People whose hand is paralysed after a stroke need it opened and closed many times a day, at home or in a clinic. They need a soft pneumatic glove that works the left hand from a table pump unit we already sell. A helper must be able to leave out any digit by hand, without tools. The palm stays free for holding things, nothing hard may touch the skin, and the air parts come off so that the cloth can be washed. Pulling the hose must let the hand go.

We make rehabilitation aids. We have cutting and sewing rooms, plastics moulding, machining and test benches, and suppliers of sheet metal, castings, webbing, fittings, rubber and electronics.

| Need | Target or limit |
|---|---|
| Volume | 30,000 a year, one hand and size |
| Hand | 160–190 mm long, 75–90 mm wide; wrist 180–200 mm round |
| Digit ends | fingers to 18 mm; thumb to 21 mm wide, 19 mm thick |
| Motion, joints summed | within 10° of straight, to 180° of curl; little finger 155° |
| Load | limp digit, 0.1 kg at its tip, opening and closing, hand either way up |
| Joint speed | up to 70°/s |
| Pump unit | one line, +100 to −60 kPa, 5–10 l/min |
| Its port | 8 mm bore, 13 mm deep, quarter-turn bayonet for 2.4 mm pins, 11 mm across and 3.5 mm below its rim |
| Air passage | at least 2 mm |
| Reach from pump unit | at least 1 m |
| Height over a finger's skin | at most 25 mm |
| Mass on the hand | at most 170 g |
| Hand-worked controls | withstand 0.5 N m |
| Factory cost, without pump unit | at most €32 |

**Design reasoning**

**What a limp finger asks**

1. **Load case.** A long finger's tip lies about 103 mm from its knuckle. With 0.1 kg there, the knuckle needs 0.1 × 9.81 × 0.103 = 0.10 N m when the finger is level. The glove's own parts on the finger, some 15 g about 50 mm out, add 0.007, which makes 0.11 N m. A level finger is hardest to close with the palm up, and to open with the palm down. The thumb's base needs the same.

2. **Soft actuator on the back.** A linkage needs hinges lined up with every joint of every wearer, and its bars and pivots add mass against the 170 g limit. Tendons need a second set along the palm side to close the hand, and the palm must stay free. One bellows along the back of each digit does both: pressure lengthens it and curls the finger, suction shortens it and straightens the finger. The glove itself needs no rigid hinge.

**Getting the torque under 25 mm**

3. **Bellows section.** The crests are 17 mm, the roots 9 mm and the folds' wall 0.5 mm. The thrust area is π/4 × 12.5² = 123 mm², so thrust is 12.3 N at +100 kPa and 7.4 N at −60 kPa. The axis lies 12 mm over the cloth, 10.2 mm above the line that keeps its length. That gives 0.125 N m closing and 0.075 N m opening. A 14 mm bellows with equally deep folds would give 7.1 N at 8.7 mm, or 0.06 N m, which is too little. The crests stand 20.5 mm over the cloth, 22.5 mm over the skin.

4. **Enough wall for a fist.** Clips hold smooth lands at 21.5 mm pitch, with four folds between them. A long finger's 208° shared by five free groups is 42° each. The outer side of a group then spans 14.1 + 0.73 × 18.7 = 28 mm. Four folds hold 35.5 mm of wall; three would hold 27 mm and be pulled flat.

5. **A tape that can't stretch.** Stretch cloth alone would lengthen under 12.3 N and push the pocket off the fingertip. A woven polyester tape, 6 × 0.4 mm and rated 300 N, runs under each bellows, so pressure can only curl the row.

6. **Blown PVC.** A cast silicone actuator occupies its mould while it cures, which works against the €32 at 150,000 bellows a year. Plasticised PVC of 90 Shore A is blown straight, in a long mould with seven fold groups and a short one with six. The tip is blown shut, so the only joint is a rigid PVC nipple solvent-welded into the neck. Hoop stress at a crest is about 0.1 × 8 / 0.5 = 1.6 MPa.

**Holding hard parts off the skin**

7. **Keeper below, clip above.** Polypropylene keepers are bar-tacked to the outside of the cloth, through the tape. Clips snap over the lands and catch 0.6 mm under the keepers' horns. Glue would hold too, but then the bellows couldn't come off for washing. There is 0.3 mm under the clips' toes so that the hooks can pass the horns. All 28 clips are alike.

8. **Ends that take the moment.** The thrust tips the end keepers with 0.125 N m. The cuff's keeper therefore has a ribbed sole reaching 16 mm forward and 10 mm back, which puts about 6 N on each row of tacks.

9. **Cloth.** The 2 mm stretch neoprene has a jersey face. The fingers' tongues are 24 mm wide and keepers 18 mm, which leaves 3 mm at each edge for the pocket's seam. Pockets are 20 mm clear for the fingers; the thumb's is 23 mm wide and 21 mm high. The three long fingers share one cut, so no seam crosses them; the thumb has one across its back, between base joint and knuckle. The wrap closes at the wrist by a hook tab alone. A strap through the thumb's web would steady it, but would cross the palm, and its hooks would reach past the wrap's edge to the skin.

**Choosing digits with one air line**

10. **Stopcocks.** A solenoid valve for each digit would bring wiring and mass onto the hand. Five bought quarter-turn stopcocks need no wiring. Plain two-way ones would lock the air into a digit that is shut off, even with the hose pulled; these have a 2 mm side hole that opens the digit to the room when shut. The fingers' 25 mm handles stand on tubes 16 mm apart at the manifold, so upright ones would collide. The four finger stopcocks lean 16 to 26° toward the thumb, and each wing passes over its neighbour.

11. **One gallery.** Splitting one line into five with tees takes four tees and twelve barbs. One moulded gallery has six barbs and two welded bungs. It lies in an ABS shell of 64 × 30 × 14 mm, closed by two screws.

12. **Tubes and plug.** Silicone tube of 4 × 6.5 mm pushes onto 5 mm barbs with 2.2 mm passages. The thumb's feed leaves the rear of the manifold and loops round to its stopcock. The plug's 5.5 × 1.5 mm O-ring is squeezed by a fifth in the 8 mm port. The hose is 1.2 m long.

**Making**

- Cloth and hook patches: steel-rule dies. The patterns are flat, and seams give them their form.
- Bellows: blow moulding. The parison is programmed for 1 mm at the lands and 0.5 mm in the folds.
- Clips, keepers, cuffs, caps, nipple, gallery, bungs, plug, handle cap and shell: injection moulding. Clips and keepers taper both ways from their parting. A slide from below forms the collar's room in cuffs and caps.
- Bought: stopcocks, tube, tape, screws, O-ring.

**Assembly and service**

1. Sew the orange cuts to the wrap. Bar-tack keepers and tapes while the cloth lies flat.
2. Close the pockets along their edges; sew on the tab with its hook patch.
3. Weld each nipple into its bellows and leak-test it. Lay it in the keepers and snap on cuff, clips and cap.
4. Weld the bungs, push on the tubes, and close the shell round the gallery.
5. Fit the stopcocks, weld the round cap onto the index handle, and fit the plug with its O-ring. Then join the stopcocks to the bellows and turn them to their lean.
6. Leak-test at both pressures. Leave all stopcocks open.

For washing, lever off the clips, cuffs and caps; bellows, tubes and manifold come away together.

**Check against the brief**

- Volume: the processes suit 30,000 a year; cycle times are to be tested.
- Hand: wrist met, 178 to 208 mm. The finger rows stand about 25 mm apart, so the fingers are worn slightly spread; fit on hands of 160 mm length and 75 mm width, and of 190 and 90 mm, is to be tested.
- Digit ends: met at the last clip, 20 mm clear for fingers, 23 × 21 mm for the thumb. Under the tip cap the height falls to 13 and 14 mm, so blunt fingertips are to be tested.
- Motion: met in geometry. Long fingers reach 208° and the thumb 213° for 180°, the little finger 176° for 155°; all open to within 4° of straight or past it, for 10°. The folds' spring leaves an estimated 0.03 N m in the fist, so full curl on stiff fingers is to be tested.
- Closing load: a level finger's knuckle has 0.125 against 0.11 N m, before the folds' own spring takes its share; to be tested. The thumb's base axis leans 35°, which leaves 0.103 N m: missed, until the thumb has the larger bellows that opening asks for. Palm down, the end of the curl lifts the tip about 50 mm behind the middle joint, which takes 0.05 N m; the folds leave an estimated 0.09 at half curl, but 0.03 in the fist. What they leave at 180° has to be worked out with the larger bellows.
- Opening load: missed with the palm down. Suction gives 0.075 N m against 0.11, and only 0.06 at the thumb's base, and the folds' spring fades as the finger straightens. The bellows must become ovals, wider but no higher, with at least half more thrust area on the fingers and four fifths more on the thumb, since the cloth that suction gathers may need the 2.5 mm of height still free. The tongues have room for them, but whether pressure rounds them has to be tested, and they cost mass and filling time.
- Speed: from 0 to +100 kPa, the roughly 100 ml in bellows, hose and tubes grow to 120 ml. That takes 2 × 120 − 100 = 140 ml of free air, 0.8 s at 10 l/min and 1.7 s at 5 l/min. A knuckle's 77° at 70°/s takes 1.1 s. Missed at 5 l/min; to be tested at 10, where the larger bellows, with about 1.6 times the area over all five digits, need 1.6 × 140 = 224 ml, or 1.3 s, and would miss too. A stroke that starts at −60 kPa needs 0.6 × 160 = 96 ml more, 1.9 s in all, unless the pump unit first lets in room air. Opening must let the same 320 ml out; its time has to be worked out from the unit's valves. The flow is the pump unit's: would the buyer accept a slower stroke?
- Pump unit: one line serves all digits. Leak-tightness at +100 and −60 kPa is to be tested.
- Port: met. The nose is 7.8 mm thick and 12 mm long, for 8 and 13 mm; its 2.4 mm pins are 11 mm across and sit 3.5 mm below the rim.
- Air passage: met, 2.2 mm to the bellows and 2 mm at the stopcocks' vents, for 2 mm. Reach: met, 1.2 m for 1 m.
- Height: met where the cloth lies flat, 22.5 mm; where suction gathers the cloth, to be tested.
- Mass: missed. Five digits at 19 to 22 g and 77 g on the hand make an estimated 181 g. The manifold and stopcocks must move to a cloth band on the forearm; what the hand then carries has to be worked out with the larger bellows.
- Controls: 0.5 N m puts about 59 N on each stop lug, or 20 MPa. To be tested. On the hose plug it puts about 53 N on each pin, which needs the same test.
- Skin: the moulded parts lie outside the cloth, but the manifold overhangs the wrap's wrist edge by about 12 mm; to be tested. The forearm band must reach past manifold and stopcocks all round.
- Palm: met, since no strap crosses it. Whether the wrist tab alone keeps the wrap steady has to be tested.
- Washing: the air parts come off; repeated snapping is to be tested.
- Digits left out by hand: met, by a quarter turn.
- Letting go: missed for a plain pull, since the plug's bayonet must first be turned; whether the hose slips off its barb is to be tested. Once plug or hose is off, the open digits vent. A digit that is shut off has already vented through its stopcock, but a stopcock left halfway, between its detents, still holds its digit's air. The hose needs a coupling that a light pull parts, open on the glove's side; a parting force that the air's own push doesn't reach has to be worked out. The model below has neither this coupling nor the oval bellows nor the forearm band yet, and can't be released without them.
- Cost: not costed, so the €32 isn't shown; parts, sewing and assembly have to be worked out, with the coupling, ovals and band. Two bellows moulds, one clip pattern, bought stopcocks and a single air line serve it.

design.py (build123d, millimetres) builds the pieces and their assembly, and ends with product, the parts list, where each made piece names the folder of its shop programs. Part 1 of 2:

FILE: design.py
"""Pneumatic hand rehabilitation glove for a left hand: five bellows, five stopcocks, one manifold.

The glove is laid out in the hand's frame: X toward the thumb, Y toward the fingertips, Z out of the
back, zero on the cloth under the middle finger's base cuff. The pump unit, with its pump, valves,
board and cell, is a controller in a cabinet of its own; the glove ends at the hose plug.
"""
import functools
import math
from typing import NamedTuple

from build123d import *


# Cloth: stretch neoprene faced with jersey, cut flat; its outer face is z = 0 of each pattern.
CLOTH = 2
HOOK_TAPE = 2
TAPE_W, TAPE = 6, 0.4  # the woven stay tape through each row of keepers, which takes the bellows' thrust
FOLD_ZONE = 5  # the length of cloth that is drawn bent between two clips
TONGUE, THUMB_TONGUE, THUMB_NECK = 24, 27, 18
TIP_ROLL, TIP_SLOPE, TIP_RADIUS = 9, 83, 4  # so far past the tip cap's middle the tongue turns down to its pocket's floor, at that angle
POCKET_DEPTH, THUMB_POCKET_DEPTH = 24, 25  # at the last clip: 20 and 21 clear there, 13 and 14 under the tip cap
POCKET_MOUTH, THUMB_POCKET_MOUTH, LITTLE_POCKET_MOUTH = -30, -20, -26  # from the last clip: the pockets are 57, 47 and 53 deep
POCKET_FLOOR, POCKET_RISE = 6, 2  # the flat of a pocket's floor, and the degrees by which it rises toward the tip
THREAD, STITCH, HEM_W, ZIGZAG_W, BINDING = 0.4, 4, 1.4, 4, 2.6

# Bellows
PITCH = 21.5  # clip to clip, as blown and along the slack cloth
AXIS_H = 12  # the bellows' axis over the cloth
CREST, ROOT, LAND, LAND_W = 17, 9, 11.5, 7.4
FOLDS, CREST_R, ROOT_R = 4, 0.85, 0.35  # folds in a group, and the outside radii at their crests and roots
SKIN, LAND_SKIN = 0.5, 1  # the walls of folds and lands, from a programmed parison
NECK_BORE = LAND - 2 * LAND_SKIN  # sized by the blow pin
COLLAR, COLLAR_R, COLLAR_SKIN = 14, 0.6, 0.5  # the bellows' shut end, and the nipple's flange
LONG_GROUPS, SHORT_GROUPS = 7, 6
# Degrees in each fold group as worn, listed by the stretches in which a bellows is drawn; two stretches share the group in which they meet
ONE_FOLD = 12  # a shared group is bent in its first fold only
BASE, THUMB_BASE, BOWED, CURLED, SHORT_END = (0, 0, 0, ONE_FOLD), (0, 0, 0), (0, 26, ONE_FOLD), (0, 36), (0, 0, 36)
# So many folds into its first and its last group a stretch meets its neighbours
MEETS = {BASE: (0, 1), THUMB_BASE: (0, 1), BOWED: (1, 1), CURLED: (1, 0), SHORT_END: (1, 0)}

# Keepers, which are sewn between tape and cloth, and the clips, cuffs and caps that snap onto them
RING, CUFF, CLIP_W, WAIST = 16.2, 16.6, 7, 14
FOOT_W, FOOT_H = 18, 4.3  # 3 of the tongue stay free on each side, for the pocket's overedge seam
SOLE, CHANNEL = 1.6, 7  # the tape lies on the sole, between the horns, and the needle goes through both
HORN_NECK, HORN_HEAD, HORN_Z, CATCH, SLACK = 4.7, 5.4, 6.2, 0.6, 0.1  # from the middle and from the cloth
SNAP_ROOM = 0.3  # under the toes and under the collar, so that the hooks can pass the horns; the soft land lifts them back
END_LAND, END_ROOM, END_FACE = 2.1, 4.7, 6.5  # outward from a cuff's or cap's middle: its arch, the collar's room, its wall
STOP_H = 7.5  # the end keeper's stop, which stands in the collar's room
SOLE_W, CAP_SOLE, CUFF_SOLE = 15, (8, 6), (16, 10)  # the soles that carry the thrust's moment, inward and outward
SOLE_RIB, SOLE_RIB_X = 1.6, 6.1  # the two ribs on the cuff keeper's sole
CAP_ROUND, CUFF_ROUND, SOLE_R = 1.5, 0.6, 1
DRAFT, SOLE_DRAFT = 1, 0.6

# Tube 4 x 6.5, and the barbs that take it
TUBE, TUBE_BORE, TUBE_BEND = 6.5, 4, 13
BARB_ROOT, BARB_CREST, BARB_TIP, BARB_CONE, PASSAGE = 4.4, 5, 4.2, 3, 2.2
NIPPLE_TIP, SPIGOT_L, SPIGOT_WALL = 11.5, 5.5, 1.3  # the nipple's barb behind the cuff's middle, and its spigot in the bellows' neck

# Stopcock, from the axis of its barbs
BARREL, BARREL_H, BARREL_FOOT, COCK_L = 10, 6, 5, 24
VENT = 2  # the side holes through which a shut stopcock empties its digit
SEAT, SEAT_FOOT, PLAY = 7.2, 6.2, 0.25  # the taper plug
BEAD, BEAD_H = 11.5, 2.6
NECK, HUB, HUB_Z, HUB_H, HOLLOW = 10, 10.5, 9, 4, 5.8
HANDLE, WING_W, WING_BLEND = 25, 4.2, 5
DISC, DISC_BOSS, DISC_WALL, SPIGOT_H = 15, 9, 1.2, 2.2  # the round cap on the index finger's handle
COCK_TURN, LUGS_AT, LUG_ANGLE, LUG_H = 90, (45, 225), 30, 2.3  # the quarter-turn stops
# each stopcock's lean toward the thumb, its distance from the bend of its feed tube, and that of the next bend from the cuff;
# the handles are longer than their pitch, and lean so far that each wing passes over its neighbour's
COCKS = {"Little": (26, 14, 14.5), "Ring": (18, 16.5, 15), "Middle": (22, 17.5, 16), "Index": (16, 21, 15), "Thumb": (42, 46, 13)}

# Manifold, from the plane of its tubes
BOX_L, BOX_W, BOX_H, BOX_R, BOX_EDGE, WALL = 64, 30, 14, 13, 2.2, 1.8
SPLIT = -3.4  # where cover and base meet
FINGER_PORTS = {"Little": -24, "Ring": -8, "Middle": 8, "Index": 24}
THUMB_PORT, SUPPLY_PORT = 4, -4
FEED_L = 18.5  # from the gallery to the first bend of a finger's tube
GALLERY, GALLERY_BORE, GALLERY_L, PORT_TIP = 7.8, 5, 56, 13
BUNG_L, BUNG_HEAD = 2, 1.2
SCREWS, SCREW_SEAT = [(-16, -8.5), (16, -8.5)], -4.8
SEAT_BOSS, SEAT_BORE, SCREW_HOLE = 7.4, 4.8, 2.5
SCREW_L, BOSS, PILOT, PILOT_L = 9.5, 4.6, 1.75, 8.8  # for 2.2 thread-forming screws
RIBS_X, RIB = (-16, 16), 1.1  # cradles and lips stand between the tubes
LIP_L, LIP_H = 6, 1.2
NOTCH, NOTCH_FROM = 7.5, 5  # clears a tube that its barb swells to 7.2, right through the wall's corner
NOTCH_DRAFT = 3  # cavity and core shut on each other along the notches' sides
MANIFOLD = Pos(-10, -80, 12) * Rot(-7, 6, 0)

# Ultrasonic shear joints of the bungs and the handle cap: the spigot is larger than its bore by what melts, and its nose centres it
SHEAR, NOSE_L, NOSE_PLAY = 0.3, 0.5, 0.2

# Hose plug: an 8 mm bayonet spigot with a 5.5 x 1.5 O-ring, as the pump unit's port takes it
PLUG_BARB, PLUG_GRIP, PLUG_NOSE = 9, 10, 12
PLUG_D, GRIP_D, GRIP_WINGS, BAYONET = 7.8, 9.5, 16, 11
GROOVE_D, GROOVE_W, GROOVE_AT = 5.6, 2, 18.5  # an 8 mm port squeezes the ring by a fifth
HOSE_END = Vector(-28, -172, 10)  # the 1.2 m hose is drawn short
LOOP_L, LOOP_CORNER = 38, Vector(19, -124, 3)  # the thumb tube turns so far behind the gallery, and again there
LOOP_R, HOSE_R = 15, 40

WORN = Pos(0, 0, PLUG_GRIP + PLUG_NOSE - HOSE_END.Y) * Rot(90, 0, 0)

# Planes on which round features are drawn; each turns about its y direction
FORWARD, BACKWARD, ACROSS, UPRIGHT = Plane.XY, Plane.XY.rotated((0, 0, 180)), Plane.XY.rotated((0, 0, -90)), Plane.XZ
PORTS = [(x, FORWARD) for x in FINGER_PORTS.values()] + [(x, BACKWARD) for x in (THUMB_PORT, SUPPLY_PORT)]
STANDING = (Align.CENTER, Align.CENTER, Align.MIN)


class Crease(NamedTuple):
    """A fold of a flat pattern through (x, y); what lies toward heading (0 is +Y) turns down, or up by a negative angle."""
    x: float
    y: float
    heading: float
    angle: float
    radius: float

    @property
    def frame(self):
        return Pos(self.x, self.y) * Rot(0, 0, self.heading)

    @property
    def width(self):
        return math.radians(abs(self.angle)) * (self.radius + CLOTH / 2)

    def move(self, share=1):
        """Takes the flat cloth at that share of the fold's width to its folded place."""
        depth = self.radius + CLOTH if self.angle > 0 else -self.radius
        roll = Pos(0, -self.width / 2, -depth) * Rot(-self.angle * share, 0, 0) * Pos(0, self.width * (0.5 - share), depth)
        return self.frame * roll * self.frame.inverse()

    def at(self, y):
        """The point of a lengthwise crease at y."""
        return (self.x + (y - self.y) / math.tan(math.radians(self.heading)), y)


def facet(creases):
    """Where the flat cloth beyond these creases lies."""
    return functools.reduce(lambda place, crease: place * crease.move(), creases, Location())


# The wrap's folds round the hand, outward from the middle finger. The little finger's knuckle lies lower than the others.
# Both sides run in toward the wrist.
ULNAR = [Crease(-35.5, 0, 93, 90, 2), Crease(-44.2, 0, 93, -90, 2), Crease(-78.5, 0, 110, 120, 4), Crease(-105.7, 0, 110, 60, 12)]
RADIAL = [Crease(43.5, 0, -110, 80, 2.5), Crease(52.4, 0, -110, -33, 3), Crease(81.4, 0, -110, 133, 5)]


class Digit(NamedTuple):
    """A row of clips on the flat pattern: the folds that lead to it, its base cuff, the stretches of its bellows, and its last clip on the hand."""
    creases: list
    x: float
    y: float
    heading: float
    stretches: list
    root: int = 2

    @property
    def bends(self):
        return sum((stretch[1:] for stretch in self.stretches[1:]), self.stretches[0])

    @property
    def joints(self):
        """The clip behind each joint."""
        return [self.root + 2 * n for n in range(len(self.stretches))]

    def flat(self, clip=0):
        return Pos(self.x, self.y) * Rot(0, 0, self.heading) * Pos(0, clip * PITCH)

    def point(self, clip, across, along=0):
        return tuple((self.flat(clip) * Pos(across, along)).position)[:2]

    def span(self, group):
        """The length of that group's bent folds."""
        return (PITCH - LAND_W) / (FOLDS if self.bends[group] == ONE_FOLD else 1)

    def folds(self, first, last):
        return [cross_fold(*self.point(k, 0, (LAND_W + self.span(k)) / 2), self.heading, self.bends[k]) for k in range(first, last) if self.bends[k]]

    def cloth(self, clip):
        """Where the flat pattern lies at that clip."""
        return facet(self.creases + self.folds(0, clip))

    def station(self, clip):
        return self.cloth(clip) * self.flat(clip)


def cross_fold(x, y, heading, angle):
    return Crease(x, y, heading, angle, FOLD_ZONE / math.radians(angle) - CLOTH / 2)


# The four fingers' rows stand upright, a tongue's width apart, so that they curl side by side
LONG = [BASE, BOWED, CURLED]
DIGITS = {
    "Little": Digit(ULNAR[:2], -54.5, -22, 3.5, [BASE, SHORT_END]),
    "Ring": Digit([], -23, -9, 3, LONG),
    "Middle": Digit([], 0, 0, 0, LONG),
    "Index": Digit([], 24, -13, -2.5, LONG),
    "Thumb": Digit(RADIAL[:2], 43.5, -55.5, -22.5, [THUMB_BASE, BOWED, CURLED], root=1),
}
LITTLE, RING_FINGER, MIDDLE, INDEX, THUMB = DIGITS.values()
LINK = Digit([], 0, 0, 0, [BOWED[1:]])  # the two fold groups of a digit's middle link, on their own


class Tip(NamedTuple):
    """A digit's last two fold groups, on their own, and the pocket under them."""
    width: float
    depth: float
    mouth: float
    bends: tuple = (BOWED[-1], CURLED[-1])

    @property
    def row(self):
        return Digit([], 0, 0, 0, [self.bends])

    @property
    def roll(self):
        return Crease(0, 2 * PITCH + TIP_ROLL, 0, TIP_SLOPE - self.bends[1] - POCKET_RISE, TIP_RADIUS)

    @property
    def floor(self):
        """The middle of the pocket's floor, outside, under the last clip."""
        return self.row.station(1) * Pos(0, 0, -self.depth) * Rot(POCKET_RISE, 0, 0)


FINGER_TIP, THUMB_TIP = Tip(TONGUE, POCKET_DEPTH, POCKET_MOUTH), Tip(THUMB_TONGUE, THUMB_POCKET_DEPTH, THUMB_POCKET_MOUTH)
LITTLE_TIP = Tip(TONGUE, POCKET_DEPTH, LITTLE_POCKET_MOUTH, SHORT_END[1:])

# Flat patterns: corners (x, y) or (x, y, radius)
BACK_SEAM = [(-34, 27.5), (12, 26.5), (39, 23)]  # the zigzag seam between black and orange
WEBS, WEB_R = {"Ring": (-13.5, 66), "Index": (13.5, 67)}, 1.5  # where each finger parts from the middle one
THUMB_ROOT = [THUMB.point(1, side * THUMB_NECK / 2) for side in (1, -1)]
THUMB_SEAM = [THUMB.point(3, side * THUMB_TONGUE / 2) for side in (1, -1)]
LITTLE_SEAM = [LITTLE.point(2, across) for across in (FOOT_W / 2, -TONGUE / 2)]
# The band runs on under the manifold and closes at 178 round the wrist; the tab takes up 30 more
WRIST_EDGE = [(-86, -106, 4), (-52, -82, 40), (10, -84, 40), (52, -99, 40), (84, -121, 4)]
RADIAL_EDGE = [(118, -78, 6), (84, -47, 60), THUMB_ROOT[0]]
WEB_EDGE = [THUMB_ROOT[1], (41, -22, 6), (47, 12, 12), BACK_SEAM[-1]]
ULNAR_EDGE = [LITTLE_SEAM[1], (-72, 0, 25), (-100, -32, 60), (-118, -64, 6)]
WRAP = [*WRIST_EDGE, *RADIAL_EDGE, *WEB_EDGE, *BACK_SEAM[-2::-1], LITTLE.point(2, TONGUE / 2), *ULNAR_EDGE]

# Wrist tab, on the palm side
PALM = Pos(0, 0, facet(RADIAL).position.Z) * Rot(0, 180, 0)  # the face of the wrap's radial flap; the ulnar flap lies one hook tape further out
TAB_L, TAB_W = 54, 36
TAB = PALM * Pos(0, -54, HOOK_TAPE + CLOTH) * Rot(0, 0, -90)
TAB_PATCH, PATCH_R = (24, 18), 3


def strip_side(digit, side, web=None):
    """One edge of a knuckle strip, toward the fingertip: along its neighbour to the web, then free."""
    edge = side * TONGUE / 2
    end = digit.point(digit.joints[1], edge)
    if web is None:
        return [digit.point(digit.root, edge), end]
    across = (web[0] - digit.point(digit.root, 0)[0]) / math.cos(math.radians(digit.heading))
    return [digit.point(digit.root, across), web, (*digit.point(0, edge, web[1] + WEB_R - digit.y), WEB_R), end]


def thumb_side(side):
    """One edge of the thumb's black strip, which widens from the wrap to the zigzag seam."""
    return [THUMB_ROOT[side < 0], (*THUMB.point(2, side * THUMB_NECK / 2), 20), THUMB_SEAM[side < 0]]


class Pattern(NamedTuple):
    """A piece of cloth as it is cut: its outline, chains of folds, a point that stays flat, and its overstitched edges."""
    outline: list
    chains: list = []
    base: tuple = (0, 0)
    hems: list = []


def knuckle_strip(digit, left, right):
    return Pattern(right + left[::-1], [digit.folds(digit.root, digit.joints[1])], digit.point(digit.root, 0, 1), [right[-3:], left[::-1][:3]])


def finger_strip(digit, left_web=None, right_web=None):
    return knuckle_strip(digit, strip_side(digit, -1, left_web), strip_side(digit, 1, right_web))


def link_strip(width):
    left, right = ([LINK.point(k, side * width / 2) for k in (0, 2)] for side in (-1, 1))
    return Pattern(right + left[::-1], [LINK.folds(0, 2)], (0, 1), [right, left[::-1]])


def roof(tip):
    """The underside of the cloth over a pocket, from the mouth to below the floor: points over the floor, and their y on the tongue."""
    place, marks = Location(), [(Location(), -PITCH / 2)]
    for crease in (*tip.row.folds(0, 2), tip.roll):
        marks += [(place * crease.move(share), crease.y + crease.width * (share - 0.5)) for share in (0, 0.5, 1)]
        place *= crease.move()
    return [((tip.floor.inverse() * place * Pos(0, y, -CLOTH)).position, y) for place, y in (*marks, (place, 4 * PITCH))]


def roof_at(tip, height):
    """Where the tongue's rolled tip comes down to that height: the y over the floor, and on the tongue."""
    (a, start), (b, end) = next(pair for pair in zip(roof(tip), roof(tip)[1:]) if pair[1][0].Z < height)
    share = (a.Z - height) / (a.Z - b.Z)
    return a.Y + (b.Y - a.Y) * share, start + (end - start) * share


def tongue(tip, clip=1):
    """The last of a digit's cloth, from the clip behind its last joint."""
    start, end, edge, corner = clip * PITCH, round(roof_at(tip, 0)[1], 1), tip.width / 2, (tip.width - POCKET_FLOOR) / 2
    outline = [(edge, start), (edge, end, corner), (-edge, end, corner), (-edge, start)]
    return Pattern(outline, [[*tip.row.folds(clip, 2), tip.roll]], (0, start + 1), [outline])


def pocket(tip):
    """A sleeve under the last two bones, finger-high to its end; its rim follows the tongue, whose rolled tip closes it."""
    radius = (tip.width - POCKET_FLOOR) / 2 - CLOTH
    fold = Crease(0, 0, -90, 90, radius)
    under = [p for p, _ in roof(tip)]
    a, b = next(pair for pair in zip(under, under[1:]) if pair[1].Y > tip.mouth)
    tops = [a + (b - a) * ((tip.mouth - a.Y) / (b.Y - a.Y))] + [p for p in under if p.Y > tip.mouth + 1 and p.Z > radius + CLOTH + 0.5]
    rim = [(POCKET_FLOOR / 2 + fold.width + p.Z - radius - CLOTH, p.Y) for p in tops]
    for share in (1, 0.8, 0.6, 0.4, 0.2, 0):
        height = radius + CLOTH - (radius + CLOTH) * math.cos(share * math.pi / 2)
        rim.append((POCKET_FLOOR / 2 + share * fold.width, roof_at(tip, height + CLOTH / 2 * math.cos(share * math.pi / 2))[0]))
    middle = (POCKET_FLOOR + fold.width) / 2
    return Pattern(rim + [(-x, y) for x, y in rim[::-1]], [[fold._replace(x=middle)], [fold._replace(x=-middle, heading=90)]])


def patch(width, length):
    return Pattern([(sx * width / 2, sy * length / 2, PATCH_R) for sx, sy in ((-1, -1), (1, -1), (1, 1), (-1, 1))])


PATTERNS = {
    "Wrap": Pattern(WRAP, [ULNAR, RADIAL], (0, -30)),
    "Back panel": Pattern([*BACK_SEAM, *[strip_side(digit, side, web)[0] for digit, side, web in (
        (INDEX, 1, None), (INDEX, -1, WEBS["Index"]), (MIDDLE, 1, WEBS["Index"]), (MIDDLE, -1, WEBS["Ring"]), (RING_FINGER, 1, WEBS["Ring"]), (RING_FINGER, -1, None))]], [], (0, 35)),
    "Little strip": finger_strip(LITTLE),
    "Ring strip": finger_strip(RING_FINGER, None, WEBS["Ring"]),
    "Middle strip": finger_strip(MIDDLE, WEBS["Ring"], WEBS["Index"]),
    "Index strip": finger_strip(INDEX, WEBS["Index"]),
    "Thumb strip": knuckle_strip(THUMB, thumb_side(-1), thumb_side(1)),
    "Link strip": link_strip(TONGUE),
    "Thumb link": link_strip(THUMB_TONGUE),
    "Finger tongue": tongue(FINGER_TIP),
    "Little tongue": tongue(LITTLE_TIP, 0),
    "Thumb tongue": tongue(THUMB_TIP),
    "Finger pocket": pocket(FINGER_TIP),
    "Little pocket": pocket(LITTLE_TIP),
    "Thumb pocket": pocket(THUMB_TIP),
    "Wrist tab": Pattern([(-TAB_W / 2, -TAB_W / 2, TAB_W / 2 - 0.5), (TAB_W / 2, -TAB_W / 2, TAB_W / 2 - 0.5), (TAB_W / 2, TAB_L - TAB_W / 2, 2), (-TAB_W / 2, TAB_L - TAB_W / 2, 2)]),
    "Tab hooks": patch(*TAB_PATCH),
}


def tongue_end(digit, tip):
    return [(*digit.point(len(digit.bends) - 2, x, y), radius) for x, y, radius in tongue(tip).outline[1:3]]


def web_notch(right, left, web):
    return [strip_side(right, -1, web)[2], web, strip_side(left, 1, web)[2]]


# The orange back is three cuts, each without a seam from the zigzag to the fingertips
CUTS = {
    "long fingers": [*BACK_SEAM, strip_side(INDEX, 1)[0], *tongue_end(INDEX, FINGER_TIP), *web_notch(INDEX, MIDDLE, WEBS["Index"]),
                     *tongue_end(MIDDLE, FINGER_TIP), *web_notch(MIDDLE, RING_FINGER, WEBS["Ring"]),
                     *tongue_end(RING_FINGER, FINGER_TIP), strip_side(RING_FINGER, -1)[0]],
    "little finger": [strip_side(LITTLE, 1)[0], *tongue_end(LITTLE, LITTLE_TIP), strip_side(LITTLE, -1)[0]],
    "thumb": [THUMB_SEAM[0], *tongue_end(THUMB, THUMB_TIP), THUMB_SEAM[1]],
}


# ---------------------------------------------------------------- cloth

def cut_flat(pattern):
    """The pattern as the die cuts it."""
    with BuildSketch() as flat:
        Polygon(*[corner[:2] for corner in pattern.outline], align=None)
        for x, y, radius in (corner for corner in pattern.outline if len(corner) > 2):
            fillet(flat.vertices().sort_by_distance((x, y, 0))[0], radius)
    return flat.sketch


def band(crease, start, end):
    """All of the flat between two distances from a crease."""
    return crease.frame * Pos(0, (start + end) / 2) * Face.make_rect(600, end - start)


def rolled(flat, crease):
    """The cloth within a fold: lofts through its cross sections, from one corner of the outline to the next."""
    zone = crease.frame.inverse() * (flat & band(crease, -crease.width / 2, crease.width / 2)).face()
    rim = [[edge @ (k / 60) for k in range(61)] for edge in zone.edges()]
    stops = sorted(vertex.Y for vertex in zone.vertices())
    stops = [stops[0]] + [b for a, b in zip(stops, stops[1:]) if b - a > 0.02]
    stops[-1] = crease.width / 2
    lofts = []
    for start, end in zip(stops, stops[1:]):
        count, sections = 2 + math.ceil((end - start) / crease.width * abs(crease.angle) / 12), []
        for k in range(count + 1):
            y = start + (end - start) * k / count
            probe = min(max(y, start + 1e-6), end - 1e-6)
            xs = [a.X + (b.X - a.X) * (probe - a.Y) / (b.Y - a.Y) for edge in rim for a, b in zip(edge, edge[1:]) if (a.Y < probe) != (b.Y < probe)]
            corners = [(min(xs), y, 0), (max(xs), y, 0), (max(xs), y, -CLOTH), (min(xs), y, -CLOTH)]
            sections.append(crease.move(y / crease.width + 0.5) * crease.frame * Wire.make_polygon(corners))
        lofts.append(Solid.make_loft(sections))
    return lofts


def folded(pattern, thickness=CLOTH):
    """The flats and folds of a pattern, each in its place."""
    base, solids = cut_flat(pattern), []
    for chain in filter(None, pattern.chains):
        rest, place = base, Location()
        base = base & band(chain[0], -300, -chain[0].width / 2)
        for k, crease in enumerate(chain):
            if k:
                solids.append(place * Solid.extrude((rest & band(crease, -300, -crease.width / 2)).face(), (0, 0, -thickness)))
            solids += [place * loft for loft in rolled(rest, crease)]
            rest, place = rest & band(crease, crease.width / 2, 300), place * crease.move()
        solids.append(place * Solid.extrude(rest.face(), (0, 0, -thickness)))
    return Solid.extrude(base.face(), (0, 0, -thickness)).fuse(*solids, tol=1e-3) if solids else Solid.extrude(base.face(), (0, 0, -thickness))


def cloth(name, thickness=CLOTH):
    shape = folded(PATTERNS[name], thickness)
    with BuildPart() as piece:
        add(shape)
    return piece.part


def make_wrap():
    """The black band round hand and wrist; it leaves the palm open, and its loop face takes the hooks."""
    return cloth("Wrap")


# Each cut of the orange back is drawn in lengths that meet under a keeper, so that each length can follow its own joint
def make_back_panel():
    return cloth("Back panel")


def make_little_strip():
    return cloth("Little strip")


def make_ring_strip():
    return cloth("Ring strip")


def make_middle_strip():
    return cloth("Middle strip")


def make_index_strip():
    return cloth("Index strip")


def make_thumb_strip():
    return cloth("Thumb strip")


def make_link_strip():
    return cloth("Link strip")


def make_thumb_link():
    return cloth("Thumb link")


def make_finger_tongue():
    return cloth("Finger tongue")


def make_little_tongue():
    return cloth("Little tongue")


def make_thumb_tongue():
    return cloth("Thumb tongue")


def make_finger_pocket():
    return cloth("Finger pocket")


def make_little_pocket():
    return cloth("Little pocket")


def make_thumb_pocket():
    return cloth("Thumb pocket")


def make_wrist_tab():
    return cloth("Wrist tab")


def make_tab_hooks():
    return cloth("Tab hooks", HOOK_TAPE)


def lie(pattern, flat):
    """Where a point of the flat pattern lies, just over the cloth, once that is folded."""
    place = Location()
    for crease in sum(pattern.chains, []):
        share = (crease.frame.inverse() * Pos(flat)).position.Y / crease.width + 0.5
        place *= crease.move(min(max(share, 0), 1))
    return place * Pos(flat.X, flat.Y, THREAD / 2)


def stitches(pattern, corners, width=0, inset=0):
    """A thread's turns as places, with Y along the seam: it zigzags over that width, so far to the left of the corners."""
    with BuildLine() as line:
        Polyline(*[corner[:2] for corner in corners])
        for x, y, radius in (corner for corner in corners[1:-1] if len(corner) > 2):
            fillet(line.vertices().sort_by_distance((x, y, 0))[0], radius)
    seam, turns = line.wire(), []
    count = round(2 * seam.length / STITCH)
    for k in range(count + 1):
        ahead = seam % (k / count)
        flat = seam @ (k / count) + Vector(-ahead.Y, ahead.X) * (inset + (-1) ** k * width / 2)
        turns.append(lie(pattern, flat) * Rot(0, 0, math.degrees(math.atan2(-ahead.X, ahead.Y))))
    return turns


def box_stitch(size, at=Location()):
    """Runs round a patch of that size."""
    first, *others = patch(*size).outline
    return [(*tuple((at * Pos(x, y)).position)[:2], *radius) for x, y, *radius in ((0, first[1]), *others, first, (-1, first[1]))]


# ---------------------------------------------------------------- bellows

def fold_flank(foot):
    """Half a fold as three runs of (along, radius, angle of the wall): round its foot at that radius, up the flank, and round to the crest."""
    low, high = Vector(0, foot + ROOT_R), Vector((PITCH - LAND_W) / FOLDS / 2, CREST / 2 - CREST_R)
    slope = math.atan2((high - low).Y, (high - low).X) + math.asin((ROOT_R + CREST_R) / (high - low).length)
    rise = [(ROOT_R * math.sin(a), low.Y - ROOT_R * math.cos(a), a) for a in (0, slope / 2, slope)]
    crown = [(high.X - CREST_R * math.sin(a), high.Y + CREST_R * math.cos(a), a) for a in (slope, slope / 2, 0)]
    return rise, [rise[-1], crown[0]], crown


def bellows_wall(groups, first, last):
    """The wall as runs of (along, radius, angle, thickness) on its outside; a run of two points is straight, a longer one is round.
    It starts so many folds into its first group, or else at the neck, and ends so many into its last, or else at the collar."""
    step, runs, at = (PITCH - LAND_W) / FOLDS, [], -END_LAND
    for group in range(groups):
        start = group * PITCH + LAND_W / 2
        runs.append([(s, LAND / 2, 0, LAND_SKIN) for s in (at, start)])
        for k in range(FOLDS):
            up = [[(start + k * step + s, r, a) for s, r, a in run] for run in fold_flank((ROOT if k else LAND) / 2)]
            down = [[(start + (k + 1) * step - s, r, -a) for s, r, a in run[::-1]] for run in fold_flank((ROOT if k < FOLDS - 1 else LAND) / 2)[::-1]]
            for run in (*up[:2], up[2][:2] + down[0], *down[1:]):
                runs.append([(s, r, a, LAND_SKIN if abs(r - LAND / 2) < 1e-6 else SKIN) for s, r, a in run])
        at = start + FOLDS * step
    runs.append([(s, LAND / 2, 0, LAND_SKIN) for s in (at, groups * PITCH + END_LAND + SLACK)])
    near, far = LAND_W / 2 + first * step, (groups - 1) * PITCH + LAND_W / 2 + last * step
    return [run for run in runs if (not first or run[1][0] > near + 0.01) and (not last or run[0][0] < far - 0.01)]


def bellows_section(groups, first=0, last=0):
    """All round the wall as runs of (along, radius, shift along the bellows): out along the outside, and back along the inside."""
    wall = bellows_wall(groups, first, last)
    outside = [[(s, r, 0) for s, r, _, _ in run] for run in wall]
    inside = [[(s, r - skin * math.cos(a), skin * math.sin(a)) for s, r, a, skin in run[::-1]] for run in wall[::-1]]
    start, end = outside[-1][-1][0], groups * PITCH + END_ROOM - SLACK
    if not last:
        rim, bulge = COLLAR / 2 - COLLAR_R, COLLAR_R * math.sqrt(0.5)
        near = [(start, rim, 0), (start + COLLAR_R - bulge, rim + bulge, 0), (start + COLLAR_R, COLLAR / 2, 0)]
        far = [(start + end - s, r, 0) for s, r, _ in near[::-1]]
        outside += [[outside[-1][-1], near[0]], near, [near[-1], far[0]], far]
        inner = [(end, 0, -COLLAR_SKIN), (end, COLLAR / 2 - COLLAR_SKIN, -COLLAR_SKIN), (start, COLLAR / 2 - COLLAR_SKIN, COLLAR_SKIN), (start, NECK_BORE / 2, COLLAR_SKIN)]
        inside[0][0] = inner[-1]
        corners = [far[-1], (end, 0, 0), *inner]
    else:
        corners = [outside[-1][-1], inside[0][0]]
    return [*outside, *map(list, zip(corners, corners[1:])), *inside, [inside[-1][-1], outside[0][0]]]


def blown_bellows(groups, first=0, last=0):
    """A digit's bellows as it leaves its mould: one straight tube without a seam, with a neck for the nipple and a shut collar at the tip."""
    with BuildPart() as tube:
        with BuildSketch(FORWARD.offset(AXIS_H)):
            with BuildLine():
                for run in bellows_section(groups, first, last):
                    points = [(r, s + shift) for s, r, shift in run]
                    Line(points) if len(points) == 2 else Spline(points)
            make_face()
        revolve(axis=Axis((0, 0, AXIS_H), (0, 1, 0)))
    return tube.part


def zero_clip(bends):
    """A stretch has its zero at its first clip."""
    return min(MEETS[bends][0], 1)


def bellows_plane(bends, s):
    """The plane across a bellows at length s; a fold group turns evenly from land to land."""
    row = Digit([], 0, 0, 0, [bends])
    clip = sum(s >= k * PITCH + LAND_W / 2 + row.span(k) for k in range(len(bends)))
    past = s - clip * PITCH - LAND_W / 2
    if past <= 0 or clip == len(bends) or not bends[clip]:
        place = row.station(clip) * Pos(0, s - clip * PITCH)
    else:
        angle, span = math.radians(bends[clip]), row.span(clip)
        depth = FOLD_ZONE / angle + CLOTH / 2 + (span - FOLD_ZONE) / 2 / math.tan(angle / 2)
        place = row.station(clip) * Pos(0, LAND_W / 2, -depth) * Rot(-bends[clip] * past / span, 0, 0) * Pos(0, 0, depth)
    return Plane(row.station(zero_clip(bends)).inverse() * place * Pos(0, 0, AXIS_H) * Rot(-90, 0, 0))


def worn_bellows(bends):
    """A stretch of that one tube, as the finger bends it. The tube is not cut and has no joint: it is only drawn
    in stretches, so that each can follow its own joint of the finger"""
    faces = []
    for run in bellows_section(len(bends), *MEETS[bends]):
        rings = [Wire.make_circle(r, bellows_plane(bends, s).offset(shift)) for s, r, shift in run if r]
        if rings:
            faces += Shell.make_loft(rings).faces() if rings[1:] else [Face(rings[0])]
    with BuildPart() as stretch:
        add(Solid(Shell(faces)).fix())
    return stretch.part


def make_base_bellows():
    return worn_bellows(BASE)


def make_thumb_bellows():
    return worn_bellows(THUMB_BASE)


def make_bowed_bellows():
    return worn_bellows(BOWED)


def make_short_tip_bellows():
    return worn_bellows(SHORT_END)


def make_tip_bellows():
    return worn_bellows(CURLED)


def barb(root, tip):
    """The outside of a hose barb as (radius, length), from its root to its tip."""
    return [(BARB_ROOT / 2, root), (BARB_ROOT / 2, tip - BARB_CONE - 0.3), (BARB_CREST / 2, tip - BARB_CONE), (BARB_TIP / 2, tip)]


def spindle(profile, plane):
    """Turns (radius, length) points about the plane's y direction."""
    with BuildPart() as part:
        with BuildSketch(plane):
            Polygon((0, profile[0][1]), *profile, (0, profile[-1][1]), align=None)
        revolve(axis=Axis(plane.origin, plane.y_dir))
    return part.part


def bore(diameter, start, end, plane):
    """A cored hole with that diameter at start, which widens by its draft toward end."""
    return spindle([(diameter / 2, start), (diameter / 2 + abs(end - start) * math.tan(math.radians(0.6)), end)], plane)


def weld_spigot(hole, length):
    """The spigot of a shear joint as (radius, length), from its shoulder to its nose."""
    full, nose = (hole + SHEAR) / 2, (hole - NOSE_PLAY) / 2
    return [(full, 0), (full, length - NOSE_L - (full - nose)), (nose, length - NOSE_L), (nose - 0.1, length)]


def make_nipple():
    """Solvent-welded into the bellows' neck. Its flange lies in the cuff, and takes push and pull; its barb takes the tube"""
    spigot, face = NECK_BORE / 2 - 0.02, END_LAND - SPIGOT_L
    with BuildPart() as nipple:
        add(spindle([(spigot - 0.4, face), (spigot, face + 0.6), (spigot, END_LAND), (LAND / 2, END_LAND + 0.02), (COLLAR / 2, END_LAND + SLACK),
                     (COLLAR / 2, END_ROOM - 2 * SLACK), *barb(END_ROOM - SLACK, NIPPLE_TIP)], FORWARD))
        add(nipple_room(), mode=Mode.SUBTRACT)
    return nipple.part


def nipple_room():
    hollow = NECK_BORE / 2 - SPIGOT_WALL
    return spindle([(hollow, END_LAND - SPIGOT_L - 1), (hollow - 0.1, END_LAND + 0.6), (PASSAGE / 2 + 0.08, END_LAND + 0.6), (PASSAGE / 2, NIPPLE_TIP)], FORWARD)


# ---------------------------------------------------------------- keepers and clips

def both_sides(half):
    return [*half, *[(-x, z) for x, z in half[::-1]]]


def cradle():
    """A keeper's section: a thin sole, a foot at each side, and two horns that carry the land and take the clip's hooks."""
    with BuildSketch(Plane.XZ) as sketch:
        Polygon(*both_sides([(FOOT_W / 2, 0), (FOOT_W / 2, FOOT_H), (HORN_NECK, FOOT_H), (HORN_NECK, HORN_Z), (HORN_HEAD, HORN_Z), (HORN_HEAD, HORN_Z + 0.6),
                             (HORN_NECK - 0.3, HORN_Z + 2.4), (CHANNEL / 2, HORN_Z + 2.4), (CHANNEL / 2, SOLE)]), align=None)
        with Locations((0, AXIS_H)):
            Circle(LAND / 2, mode=Mode.SUBTRACT)
    return sketch.sketch


def arch(diameter):
    """A clip's section: a ring over the land, on two legs whose hooks catch under the horns."""
    hook, leg, toe = HORN_HEAD - CATCH, HORN_HEAD + SLACK, FOOT_H + SNAP_ROOM
    with BuildSketch(Plane.XZ) as sketch:
        with Locations((0, AXIS_H)):
            Circle(diameter / 2)
            Rectangle(WAIST, AXIS_H - toe, align=(Align.CENTER, Align.MAX))
            Circle(LAND / 2, mode=Mode.SUBTRACT)
        Polygon(*both_sides([(leg + 0.1, 0), (leg + 0.1, toe), (hook, HORN_Z - 0.5), (hook, HORN_Z), (leg, HORN_Z), (leg, AXIS_H)]), align=None, mode=Mode.SUBTRACT)
    return sketch.sketch


def make_clip_keeper():
    """One bar tack goes through tape, sole and cloth, while that still lies open and flat."""
    with BuildPart() as keeper:
        extrude(cradle(), amount=CLIP_W / 2, both=True, taper=DRAFT)
    return keeper.part


def make_clip():
    """Snaps over the land and onto its keeper. A leg is levered out to take the bellows off, for washing or for a new one."""
    with BuildPart() as clip:
        extrude(arch(RING), amount=CLIP_W / 2, both=True, taper=DRAFT)
    return clip.part


def end_keeper(inward, outward):
    """A keeper with a stop for its cuff or cap, and a long sole with a row of tacks at each end."""
    start = END_LAND + SLACK
    with BuildPart() as keeper:
        extrude(Pos(0, start) * cradle(), amount=start + CLIP_W / 2, dir=(0, -1, 0), taper=DRAFT / 2)
        with BuildSketch(Plane.XZ.offset(-start)):
            Polygon(*both_sides([(FOOT_W / 2, 0), (FOOT_W / 2, FOOT_H), (WAIST / 2, FOOT_H), (WAIST / 2, STOP_H)]), align=None)
            with Locations((0, AXIS_H)):
                Circle(COLLAR / 2 + SNAP_ROOM, mode=Mode.SUBTRACT)
        extrude(amount=END_ROOM - SLACK - start, dir=(0, 1, 0), taper=DRAFT / 2)
        for length in (outward - start, -inward - start):
            with BuildSketch(Plane.XZ.offset(-start)):
                Polygon(*both_sides([(SOLE_W / 2, 0), (SOLE_W / 2, SOLE)]), align=None)
            extrude(amount=abs(length), dir=(0, math.copysign(1, length), 0), taper=SOLE_DRAFT)
            ends = keeper.edges().group_by(Axis.Y)[-1 if length > 0 else 0].sort_by(Axis.X)
            fillet([ends[0], ends[-1]], SOLE_R)
    return keeper.part


def make_end_keeper():
    return end_keeper(*CAP_SOLE)


def make_cuff_keeper():
    """Its sole reaches forward under the first fold group, with two ribs. The thrust's 0.12 N m about the tape puts 6 N on each row
    of tacks, and 5 MPa on the root of the ribbed sole and of the short tail."""
    inward = CUFF_SOLE[0]
    with BuildPart() as keeper:
        add(end_keeper(*CUFF_SOLE))
        for side in (-1, 1):
            for y, width, top in ((CLIP_W / 2 - 0.5, SOLE_RIB, FOOT_H - SLACK), (inward - SOLE_R, SOLE_RIB - 0.4, SOLE + 0.4)):
                with BuildSketch(Plane.XZ.offset(y)):
                    with Locations((side * SOLE_RIB_X, SOLE / 2)):
                        Rectangle(width, top - SOLE / 2, align=(Align.CENTER, Align.MIN))
            loft()
    return keeper.part


def end_piece(diameter, edge):
    """A clip with a hood and an end wall. The collar, or the nipple's flange, lies between arch and wall, and so does the keeper's stop."""
    with BuildPart() as piece:
        with BuildSketch(Plane.XZ.offset(-END_LAND)):
            with Locations((0, AXIS_H)):
                Circle(diameter / 2)
                Rectangle(diameter, AXIS_H - SOLE - SLACK, align=(Align.CENTER, Align.MAX))
        extrude(amount=END_FACE - END_LAND, dir=(0, 1, 0), taper=DRAFT)
        fillet(piece.faces().sort_by(Axis.Y)[-1].edges().filter_by(lambda rim: rim.center().Z > FOOT_H), edge)
        add(collar_room(), mode=Mode.SUBTRACT)
        extrude(Pos(0, END_LAND) * arch(diameter), amount=END_LAND + CLIP_W / 2, dir=(0, -1, 0), taper=DRAFT / 2)
    return piece.part


def collar_room():
    with BuildPart() as room:
        with BuildSketch(Plane.XZ.offset(-END_LAND)):
            with Locations((0, AXIS_H)):
                Circle(COLLAR / 2 + SLACK / 2)
                Rectangle(FOOT_W + 2, 3 * AXIS_H, align=(Align.CENTER, Align.MAX))
        extrude(amount=END_FACE - END_LAND, dir=(0, 1, 0))
        split(bisect_by=Plane(Pos(0, END_ROOM, AXIS_H + COLLAR / 2) * Rot(90 + DRAFT, 0, 0)))
    return room.part


def make_tip_cap():
    return end_piece(CREST, CAP_ROUND)


def make_base_cuff():
    """Its wall is slotted for the tube."""
    with BuildPart() as cuff:
        add(end_piece(CUFF, CUFF_ROUND))
        with BuildSketch(Plane.XZ.offset(-END_ROOM)):
            SlotCenterPoint((0, 0), (0, AXIS_H), TUBE + 0.3)
        extrude(amount=END_FACE, dir=(0, 1, 0), mode=Mode.SUBTRACT)
    return cuff.part


# ---------------------------------------------------------------- stopcock, a bought unit

def sector(radius, start, end):
    with BuildSketch() as sketch:
        Circle(radius)
        Polygon((0, 0), *[tuple(Vector(3 * radius, 0).rotate(Axis.Z, a))[:2] for a in (start, (start + end) / 2, end)], align=None, mode=Mode.INTERSECT)
    return sketch.sketch


def taper():
    return [(SEAT_FOOT / 2, -BARREL_FOOT - PLAY), (SEAT / 2, BARREL_H + PLAY)]


def make_stopcock_body():
    """In the two notches the plug's lugs make their quarter turn, clockwise to shut. The hole on the thumb's side is the vent."""
    with BuildPart() as body:
        add(spindle([(BARREL / 2, -BARREL_FOOT), (BARREL / 2, BARREL_H)], UPRIGHT))
        for way in (FORWARD, BACKWARD):
            add(spindle(barb(0, COCK_L / 2), way))
        add(spindle(taper(), UPRIGHT), mode=Mode.SUBTRACT)
        Cylinder(PASSAGE / 2, COCK_L, rotation=(90, 0, 0), mode=Mode.SUBTRACT)
        with Locations((BARREL / 2, 0)):
            Cylinder(VENT / 2, BARREL, rotation=(0, 90, 0), mode=Mode.SUBTRACT)
        for at in LUGS_AT:
            extrude(Plane.XY.offset(BARREL_H - LUG_H) * sector(BARREL, at - COCK_TURN - LUG_ANGLE / 2, at + LUG_ANGLE / 2), amount=LUG_H, mode=Mode.SUBTRACT)
    return body.part


def make_stopcock_plug():
    """The cross hole is in line with the handle; the bead under the barrel keeps the taper tight. When shut, the side hole faces the digit
    and the cross hole leads on to the vent. The detents are not drawn"""
    foot, top = -BARREL_FOOT - PLAY, HUB_Z + HUB_H
    with BuildPart() as plug:
        with BuildSketch(Plane.XY.offset(HUB_Z)) as handle:
            RectangleRounded(WING_W, HANDLE, 1.4)
            Circle(HUB / 2)
            fillet(handle.vertices().sort_by_distance((0, 0, 0))[:4], WING_BLEND)
        extrude(amount=HUB_H)
        fillet(plug.edges().group_by(Axis.Z)[-1], 0.7)
        add(spindle([(BEAD / 2 - 0.5, foot - BEAD_H), (BEAD / 2, foot - BEAD_H + 0.5), (BEAD / 2, foot), *taper(), (NECK / 2, BARREL_H + PLAY), (NECK / 2, HUB_Z)], UPRIGHT))
        for at in LUGS_AT:
            extrude(Plane.XY.offset(BARREL_H - LUG_H + PLAY) * sector(NECK / 2 - 0.05, at - LUG_ANGLE / 2, at + LUG_ANGLE / 2), amount=LUG_H + 0.5)
        add(spindle([(1.3, 3), (1.7, BARREL_H + 1), (HOLLOW / 2 - 0.04, top - SPIGOT_H - 0.2), (HOLLOW / 2, top - 0.4), (HOLLOW / 2 + 0.5, top + 0.1)], UPRIGHT), mode=Mode.SUBTRACT)
        Cylinder(PASSAGE / 2, BARREL, rotation=(90, 0, 0), mode=Mode.SUBTRACT)
        with Locations((-BARREL / 2, 0)):
            Cylinder(VENT / 2, BARREL, rotation=(0, 90, 0), mode=Mode.SUBTRACT)
    return plug.part


def make_handle_cap():
    """A disc with a raised middle; its hollow spigot is welded into the hub."""
    with BuildPart() as cap:
        add(spindle([*[(r, -depth) for r, depth in weld_spigot(HOLLOW, SPIGOT_H)[::-1]], (DISC / 2, 0), (DISC / 2 - 0.05, DISC_WALL),
                     (DISC_BOSS / 2, DISC_WALL), (DISC_BOSS / 2 - 0.2, 2 * DISC_WALL)], UPRIGHT))
        fillet(cap.edges().filter_by(GeomType.CIRCLE).filter_by_position(Axis.Z, 1, 3), 0.5)
        add(spindle([(HOLLOW / 2 - 1.1, -SPIGOT_H - 0.1), (HOLLOW / 2 - 1.2, DISC_WALL - 0.2)], UPRIGHT), mode=Mode.SUBTRACT)
    return cap.part


# ---------------------------------------------------------------- manifold

def shell_block(inset, height):
    """The manifold's outline, drafted from the split up or down to that height, with its edge rounded."""
    with BuildPart() as block:
        with BuildSketch(Plane.XY.offset(SPLIT)):
            RectangleRounded(BOX_L - 2 * inset, BOX_W - 2 * inset, BOX_R - inset)
        extrude(amount=abs(height - SPLIT), dir=(0, 0, math.copysign(1, height)), taper=1.5)
        fillet(block.edges().group_by(Axis.Z)[-1 if height > 0 else 0], max(BOX_EDGE - inset, 0.8))
    return block.part


def cradles(height, width):
    """Ribs from a shell's wall at that height, which trap the gallery"""
    with BuildPart() as ribs:
        with BuildSketch(Plane.XY.offset(height)):
            with Locations(*[(x, 0) for x in RIBS_X]):
                Rectangle(RIB + 0.2, width)
        extrude(amount=abs(height) - 1.5, dir=(0, 0, -math.copysign(1, height)), taper=1)
        Cylinder(GALLERY / 2 + 0.1, BOX_L, rotation=(0, 90, 0), mode=Mode.SUBTRACT)
    return ribs.part


def tube_notches():
    """Openings from the cover's rim, for four tubes in front and two behind."""
    with BuildPart() as notches:
        for xs, width, way in ((FINGER_PORTS.values(), NOTCH, 1), ([0], THUMB_PORT - SUPPLY_PORT + NOTCH, -1)):
            with BuildSketch(Plane.XZ.offset(-way * NOTCH_FROM)):
                with Locations(*[(x, -3) for x in xs]):
                    notch = Trapezoid(width + 1, NOTCH + 6, 90 - NOTCH_DRAFT)
                fillet(notch.vertices().group_by(Axis.Y)[-1], NOTCH / 2 - 0.3)
            extrude(amount=BOX_W / 2, dir=(0, way, 0))
    return notches.part


def make_manifold_cover():
    ceiling = BOX_H / 2 - WALL
    with BuildPart() as cover:
        add(shell_block(0, BOX_H / 2))
        add(shell_block(WALL, ceiling), mode=Mode.SUBTRACT)
        add(tube_notches(), mode=Mode.SUBTRACT)
        add(cradles(ceiling + 0.2, GALLERY + 6))
        with Locations(*[(x, y, SPLIT) for x, y in SCREWS]):
            Cone(BOSS / 2, BOSS / 2 + 0.15, ceiling - SPLIT + 0.2, align=STANDING)
            Cone(PILOT / 2 + 0.04, PILOT / 2 - 0.05, PILOT_L, align=STANDING, mode=Mode.SUBTRACT)
            Cone(PILOT / 2 + 0.5, PILOT / 2, 0.5, align=STANDING, mode=Mode.SUBTRACT)
    return cover.part

def make_manifold_base():
    """A tray with four lips that locate the cover, and two sunk screw seats"""
    floor, inside = WALL - BOX_H / 2, BOX_W / 2 - WALL
    with BuildPart() as base:
        add(shell_block(0, -BOX_H / 2))
        add(shell_block(WALL, floor), mode=Mode.SUBTRACT)
        for side in (-1, 1):
            with Locations(*[(x, side * (inside - 0.4), floor - 0.2) for x in RIBS_X]):
                Box(LIP_L, RIB + 0.6, SPLIT - floor + 0.2, align=STANDING)
            with Locations(*[(x, side * (inside - 0.15 - RIB / 2), SPLIT) for x in RIBS_X]):
                Box(LIP_L, RIB, LIP_H, align=STANDING)
        add(cradles(floor - 0.2, GALLERY + 3.6))
        with Locations(*[(x, y, floor - 0.2) for x, y in SCREWS]):
            Cone(SEAT_BOSS / 2, SEAT_BOSS / 2 - 0.1, SPLIT - floor + 0.2, align=STANDING)
        with Locations(*[Pos(x, y, -BOX_H / 2) * Rot(180, 0, 0) for x, y in SCREWS]):
            CounterBoreHole(SCREW_HOLE / 2, SEAT_BORE / 2, SCREW_SEAT + BOX_H / 2)
    return base.part


def gallery_room(end):
    """One half of the gallery's bore, with the lead-in for its bung."""
    return spindle([(GALLERY_BORE / 2 - 0.3, 0), (GALLERY_BORE / 2, end * (GALLERY_L / 2 - 0.4)), (GALLERY_BORE / 2 + 0.5, end * (GALLERY_L / 2 + 0.1))], ACROSS)


def make_distributor():
    """One gallery with six barbs, cored from both ends"""
    with BuildPart() as gallery:
        Cylinder(GALLERY / 2, GALLERY_L, rotation=(0, 90, 0))
        for x, way in PORTS:
            add(Pos(x, 0) * spindle(barb(0, PORT_TIP), way))
        for end in (-1, 1):
            add(gallery_room(end), mode=Mode.SUBTRACT)
        for x, way in PORTS:
            add(Pos(x, 0) * bore(PASSAGE, 0, PORT_TIP + 1, way), mode=Mode.SUBTRACT)
    return gallery.part


def make_bung():
    """Welded into each end of the gallery"""
    with BuildPart() as bung:
        add(spindle([(GALLERY / 2, -BUNG_HEAD), (GALLERY / 2, 0), *weld_spigot(GALLERY_BORE, BUNG_L)], UPRIGHT))
        add(spindle([(1.2, 0.3), (1.3, BUNG_L + 0.1)], UPRIGHT), mode=Mode.SUBTRACT)
    return bung.part


def make_hose_plug():
    """Pushed into the pump unit and turned a quarter"""
    tip = PLUG_GRIP + PLUG_NOSE
    with BuildPart() as plug:
        add(spindle(barb(0, PLUG_BARB), BACKWARD))
        add(spindle([(GRIP_D / 2 - 0.8, 0), (GRIP_D / 2, 0.8), (GRIP_D / 2, PLUG_GRIP), (PLUG_D / 2, PLUG_GRIP),
                     (PLUG_D / 2, GROOVE_AT - GROOVE_W / 2), (GROOVE_D / 2, GROOVE_AT - GROOVE_W / 2), (GROOVE_D / 2, GROOVE_AT + GROOVE_W / 2),
                     (PLUG_D / 2, GROOVE_AT + GROOVE_W / 2), (PLUG_D / 2, tip - 0.8), (PLUG_D / 2 - 0.8, tip)], FORWARD))
        with BuildSketch(Plane.XY):
            with Locations((0, PLUG_GRIP / 2)):
                RectangleRounded(GRIP_WINGS, PLUG_GRIP - 2, 2.5)
        extrude(amount=1.2, both=True, taper=2)
        with Locations((0, PLUG_GRIP + 3.5)):
            Cylinder(1.2, BAYONET, rotation=(0, 90, 0))
        add(bore(PASSAGE, -PLUG_GRIP / 2, PLUG_BARB + 1, BACKWARD), mode=Mode.SUBTRACT)
        add(bore(PASSAGE, PLUG_GRIP / 2, tip + 1, FORWARD), mode=Mode.SUBTRACT)
    return plug.part


# ---------------------------------------------------------------- bought parts

def make_tube(corners, radius=TUBE_BEND):
    """Silicone tube, cut to length and laid round these corners; it is drawn without the swelling over its barbs"""
    with BuildPart() as tube:
        with BuildLine() as way:
            FilletPolyline(*corners, radius=radius)
        with BuildSketch(Plane(corners[0], z_dir=corners[1] - corners[0])):
            Circle(TUBE / 2)
            Circle(TUBE_BORE / 2, mode=Mode.SUBTRACT)
        sweep(path=way.wire())
    return tube.part


def make_tape(bends, back=0, ahead=0):
    """A stretch of a digit's stay tape, which runs uncut from the cuff keeper's stop to the end keeper's"""
    row = Digit([], 0, 0, 0, [bends])
    runs = [[Pos(0, -back)]]
    for k in range(len(bends)):
        for crease in row.folds(k, k + 1):
            arc = [row.cloth(k) * crease.move(share) * Pos(0, crease.y + FOLD_ZONE * (share - 0.5)) for share in (0, 0.5, 1)]
            runs[-1].append(arc[0])
            runs += [arc, arc[-1:]]
    runs[-1].append(row.station(len(bends)) * Pos(0, ahead))
    with BuildPart() as tape:
        with BuildSketch(Plane.YZ):
            with BuildLine():
                for run in runs:
                    for z in (SOLE, SOLE + TAPE):
                        points = [tuple(spot(place, z=z))[1:] for place in run]
                        Line(points) if len(points) == 2 else ThreePointArc(points)
                for end in (runs[0][0], runs[-1][-1]):
                    Line([tuple(spot(end, z=z))[1:] for z in (SOLE, SOLE + TAPE)])
            make_face()
        extrude(amount=TAPE_W / 2, both=True)
    return tape.part


def make_screw():
    """Thread-forming pan head screw 2.2 x 9.5."""
    with BuildPart() as screw:
        add(spindle([(0.2, -SCREW_L), (1.1, 1.76 - SCREW_L), (1.1, 0), (2.1, 0), (2.1, 1.06), (1.4, 1.83)], UPRIGHT))
        with BuildSketch(Plane.XY.offset(1.83)):
            Rectangle(2.2, 0.5)
            Rectangle(0.5, 2.2)
        extrude(amount=-1, mode=Mode.SUBTRACT)
    return screw.part


def make_o_ring():
    with BuildPart() as ring:
        Torus(3.5, 0.75)
    return ring.part


# ---------------------------------------------------------------- the air's way

def spot(place, x=0, y=0, z=0):
    return (place * Pos(x, y, z)).position


def aimed(origin, way, roll=0):
    """A place whose Y points that way, rolled toward the thumb from upright."""
    return Plane(origin, x_dir=way.cross(Vector(0, 0, 1)), z_dir=way.cross(Vector(0, 0, 1)).cross(way)).location * Rot(0, roll, 0)


def air_line(name):
    """A digit's stopcock stands on the straight between the bend of its feed tube and the bend before its cuff."""
    cuff = DIGITS[name].station(0) * Pos(0, 0, AXIS_H)
    roll, gap, lead = COCKS[name]
    last = spot(cuff, y=-lead)
    if name == "Thumb":
        feed = [spot(MANIFOLD, THUMB_PORT, -GALLERY / 2 - 1), spot(MANIFOLD, THUMB_PORT, -LOOP_L), LOOP_CORNER]
    else:
        feed = [spot(MANIFOLD, FINGER_PORTS[name], y) for y in (GALLERY / 2 + 1, FEED_L)]
    way = (last - feed[-1]).normalized()
    centre, seat = feed[-1] + way * gap, way * (BARREL / 2 + 0.2)
    return aimed(centre, way, roll), feed + [centre - seat], [centre + seat, last, spot(cuff, y=-END_ROOM - 0.2)]


def supply_hose():
    return [spot(MANIFOLD, SUPPLY_PORT, -GALLERY / 2 - 1), spot(MANIFOLD, SUPPLY_PORT, -LOOP_L), HOSE_END + Vector(0, 22, 0), HOSE_END]


# ---------------------------------------------------------------- the robot

# The glove has no rigid hinge. The tape keeps its length, 0.5 more under the full thrust, so a bellows can only curl about it.
# Tape and cloth are as long as the back of the fist; suction gathers them on the straight finger, by 5 in each fold group.
# On the hand all free groups share the curl, 42 degrees each in the fist, which takes 28 of wall. Here every second group shows the stroke
AXIS_Z = SOLE + TAPE / 2
# Name, the axis' distance from the clip behind it, the range from the pose as worn, and the axis' lean out of the cloth.
# The saddle joint of the wearer's thumb swings it off the palm as it curls, so that the index closes past it.
LONG_JOINTS = [("knuckle", 4, (-16, 61), 0), ("middle joint", 10, (-36, 37), 0), ("end joint", 8, (-42, 24), 0)]
JOINTS = {"Little": [("knuckle", 4, (-22, 64), 0), ("end joint", 11, (-22, 64), 0)],
          "Ring": LONG_JOINTS, "Middle": LONG_JOINTS, "Index": LONG_JOINTS,
          "Thumb": [("base", 5, (0, 75), 35), ("knuckle", 9, (-30, 40), 30), ("end joint", 8, (-42, 24), 15)]}

# A bellows pushes with 12.3 N and pulls with 7.4 N, 10.2 over the tape. Of its 0.125 N m the folds leave 0.09 at half curl, and 0.03 in the fist.
# A group that is held straight stays in line up to 160 kPa, and keeps its shape under a full vacuum.
PRESSURE, SUCTION = 0.1, 0.06  # MPa
THRUST_AREA = math.pi / 4 * ((CREST + ROOT) / 2 - SKIN) ** 2
PEAK, RATED = (pressure * THRUST_AREA * (AXIS_H - AXIS_Z) / 1000 for pressure in (PRESSURE, SUCTION))  # N m, closing and opening
STROKE_SPEED = 70  # degrees a second: the fastest stroke takes about a second


if __name__ == "__main__":
    FINGERS = [name for name in DIGITS if name != "Thumb"]
    last = {name: len(digit.bends) for name, digit in DIGITS.items()}
    clips = [(name, k) for name in DIGITS for k in range(1, last[name])]
    LONG_FINGERS = FINGERS[1:]
    stretches = [(name, clip, bends) for name, digit in DIGITS.items() for clip, bends in zip([0, *digit.joints[1:]], digit.stretches)]
    lines = {name: air_line(name) for name in DIGITS}
    plug_place = Pos(HOSE_END) * Rot(0, 0, 180)
    BACKWARDS, UPSIDE_DOWN = Rot(0, 0, 180), Rot(0, 180, 0)

    def worn(name, clip):
        return WORN * DIGITS[name].station(clip)

    def places(kind):
        return [worn(name, clip) for name, clip, bends in stretches if bends == kind]

    clip, cuff, cap, nipple = make_clip(), make_base_cuff(), make_tip_cap(), make_nipple()
    clip_keeper, cuff_keeper, cap_keeper = make_clip_keeper(), make_cuff_keeper(), make_end_keeper()
    base_bellows, bowed_bellows, tip_bellows = make_base_bellows(), make_bowed_bellows(), make_tip_bellows()
    base_tape, bowed_tape, tip_tape = make_tape(BASE, back=END_LAND), make_tape(BOWED[1:]), make_tape(CURLED[1:], ahead=END_LAND)
    link, finger_tongue, finger_pocket = make_link_strip(), make_finger_tongue(), make_finger_pocket()
    cock_body, cock_plug, bung, screw = make_stopcock_body(), make_stopcock_plug(), make_bung(), make_screw()

    assembly = Compound(children=[
        WORN * make_wrap(),  # Wrap-1
        WORN * make_back_panel(),  # Back panel-1
        WORN * LITTLE.cloth(0) * make_little_strip(),  # Little strip-1
        WORN * make_ring_strip(),  # Ring strip-1
        WORN * make_middle_strip(),  # Middle strip-1
        WORN * make_index_strip(),  # Index strip-1
        WORN * THUMB.cloth(0) * make_thumb_strip(),  # Thumb strip-1
        *[worn(name, DIGITS[name].joints[1]) * link for name in LONG_FINGERS],  # Link strip
        worn("Thumb", THUMB.joints[1]) * make_thumb_link(),  # Thumb link-1
        *[worn(name, last[name] - 1) * Pos(0, -PITCH) * finger_tongue for name in LONG_FINGERS],  # Finger tongue
        worn("Little", last["Little"] - 2) * make_little_tongue(),  # Little tongue-1
        worn("Thumb", last["Thumb"] - 1) * Pos(0, -PITCH) * make_thumb_tongue(),  # Thumb tongue-1
        *[worn(name, last[name] - 2) * FINGER_TIP.floor * UPSIDE_DOWN * finger_pocket for name in LONG_FINGERS],  # Finger pocket
        worn("Little", last["Little"] - 2) * LITTLE_TIP.floor * UPSIDE_DOWN * make_little_pocket(),  # Little pocket-1
        worn("Thumb", last["Thumb"] - 2) * THUMB_TIP.floor * UPSIDE_DOWN * make_thumb_pocket(),  # Thumb pocket-1
        WORN * TAB * make_wrist_tab(),  # Wrist tab-1
        WORN * TAB * Pos(0, 0, -CLOTH) * make_tab_hooks(),  # Tab hooks-1
        *[place * base_tape for place in places(BASE)],  # Base tape
        worn("Thumb", 0) * make_tape(THUMB_BASE, back=END_LAND),  # Thumb tape-1
        *[place * bowed_tape for place in places(BOWED)],  # Bowed tape
        *[place * tip_tape for place in places(CURLED)],  # Tip tape
        worn("Little", LITTLE.joints[1]) * make_tape(SHORT_END[1:], ahead=END_LAND),  # Short tip tape-1
        *[worn(name, 0) * BACKWARDS * cuff_keeper for name in DIGITS],  # Cuff keeper
        *[worn(name, k) * clip_keeper for name, k in clips],  # Clip keeper
        *[worn(name, last[name]) * cap_keeper for name in DIGITS],  # End keeper
        *[worn(name, 0) * BACKWARDS * cuff for name in DIGITS],  # Base cuff
        *[worn(name, k) * clip for name, k in clips],  # Clip
        *[worn(name, last[name]) * cap for name in DIGITS],  # Tip cap
        *[worn(name, 0) * BACKWARDS * Pos(0, 0, AXIS_H) * nipple for name in DIGITS],  # Nipple
        *[place * base_bellows for place in places(BASE)],  # Base bellows
        worn("Thumb", 0) * make_thumb_bellows(),  # Thumb bellows-1
        *[place * bowed_bellows for place in places(BOWED)],  # Bowed bellows
        *[place * tip_bellows for place in places(CURLED)],  # Tip bellows
        worn("Little", LITTLE.joints[1]) * make_short_tip_bellows(),  # Short tip bellows-1
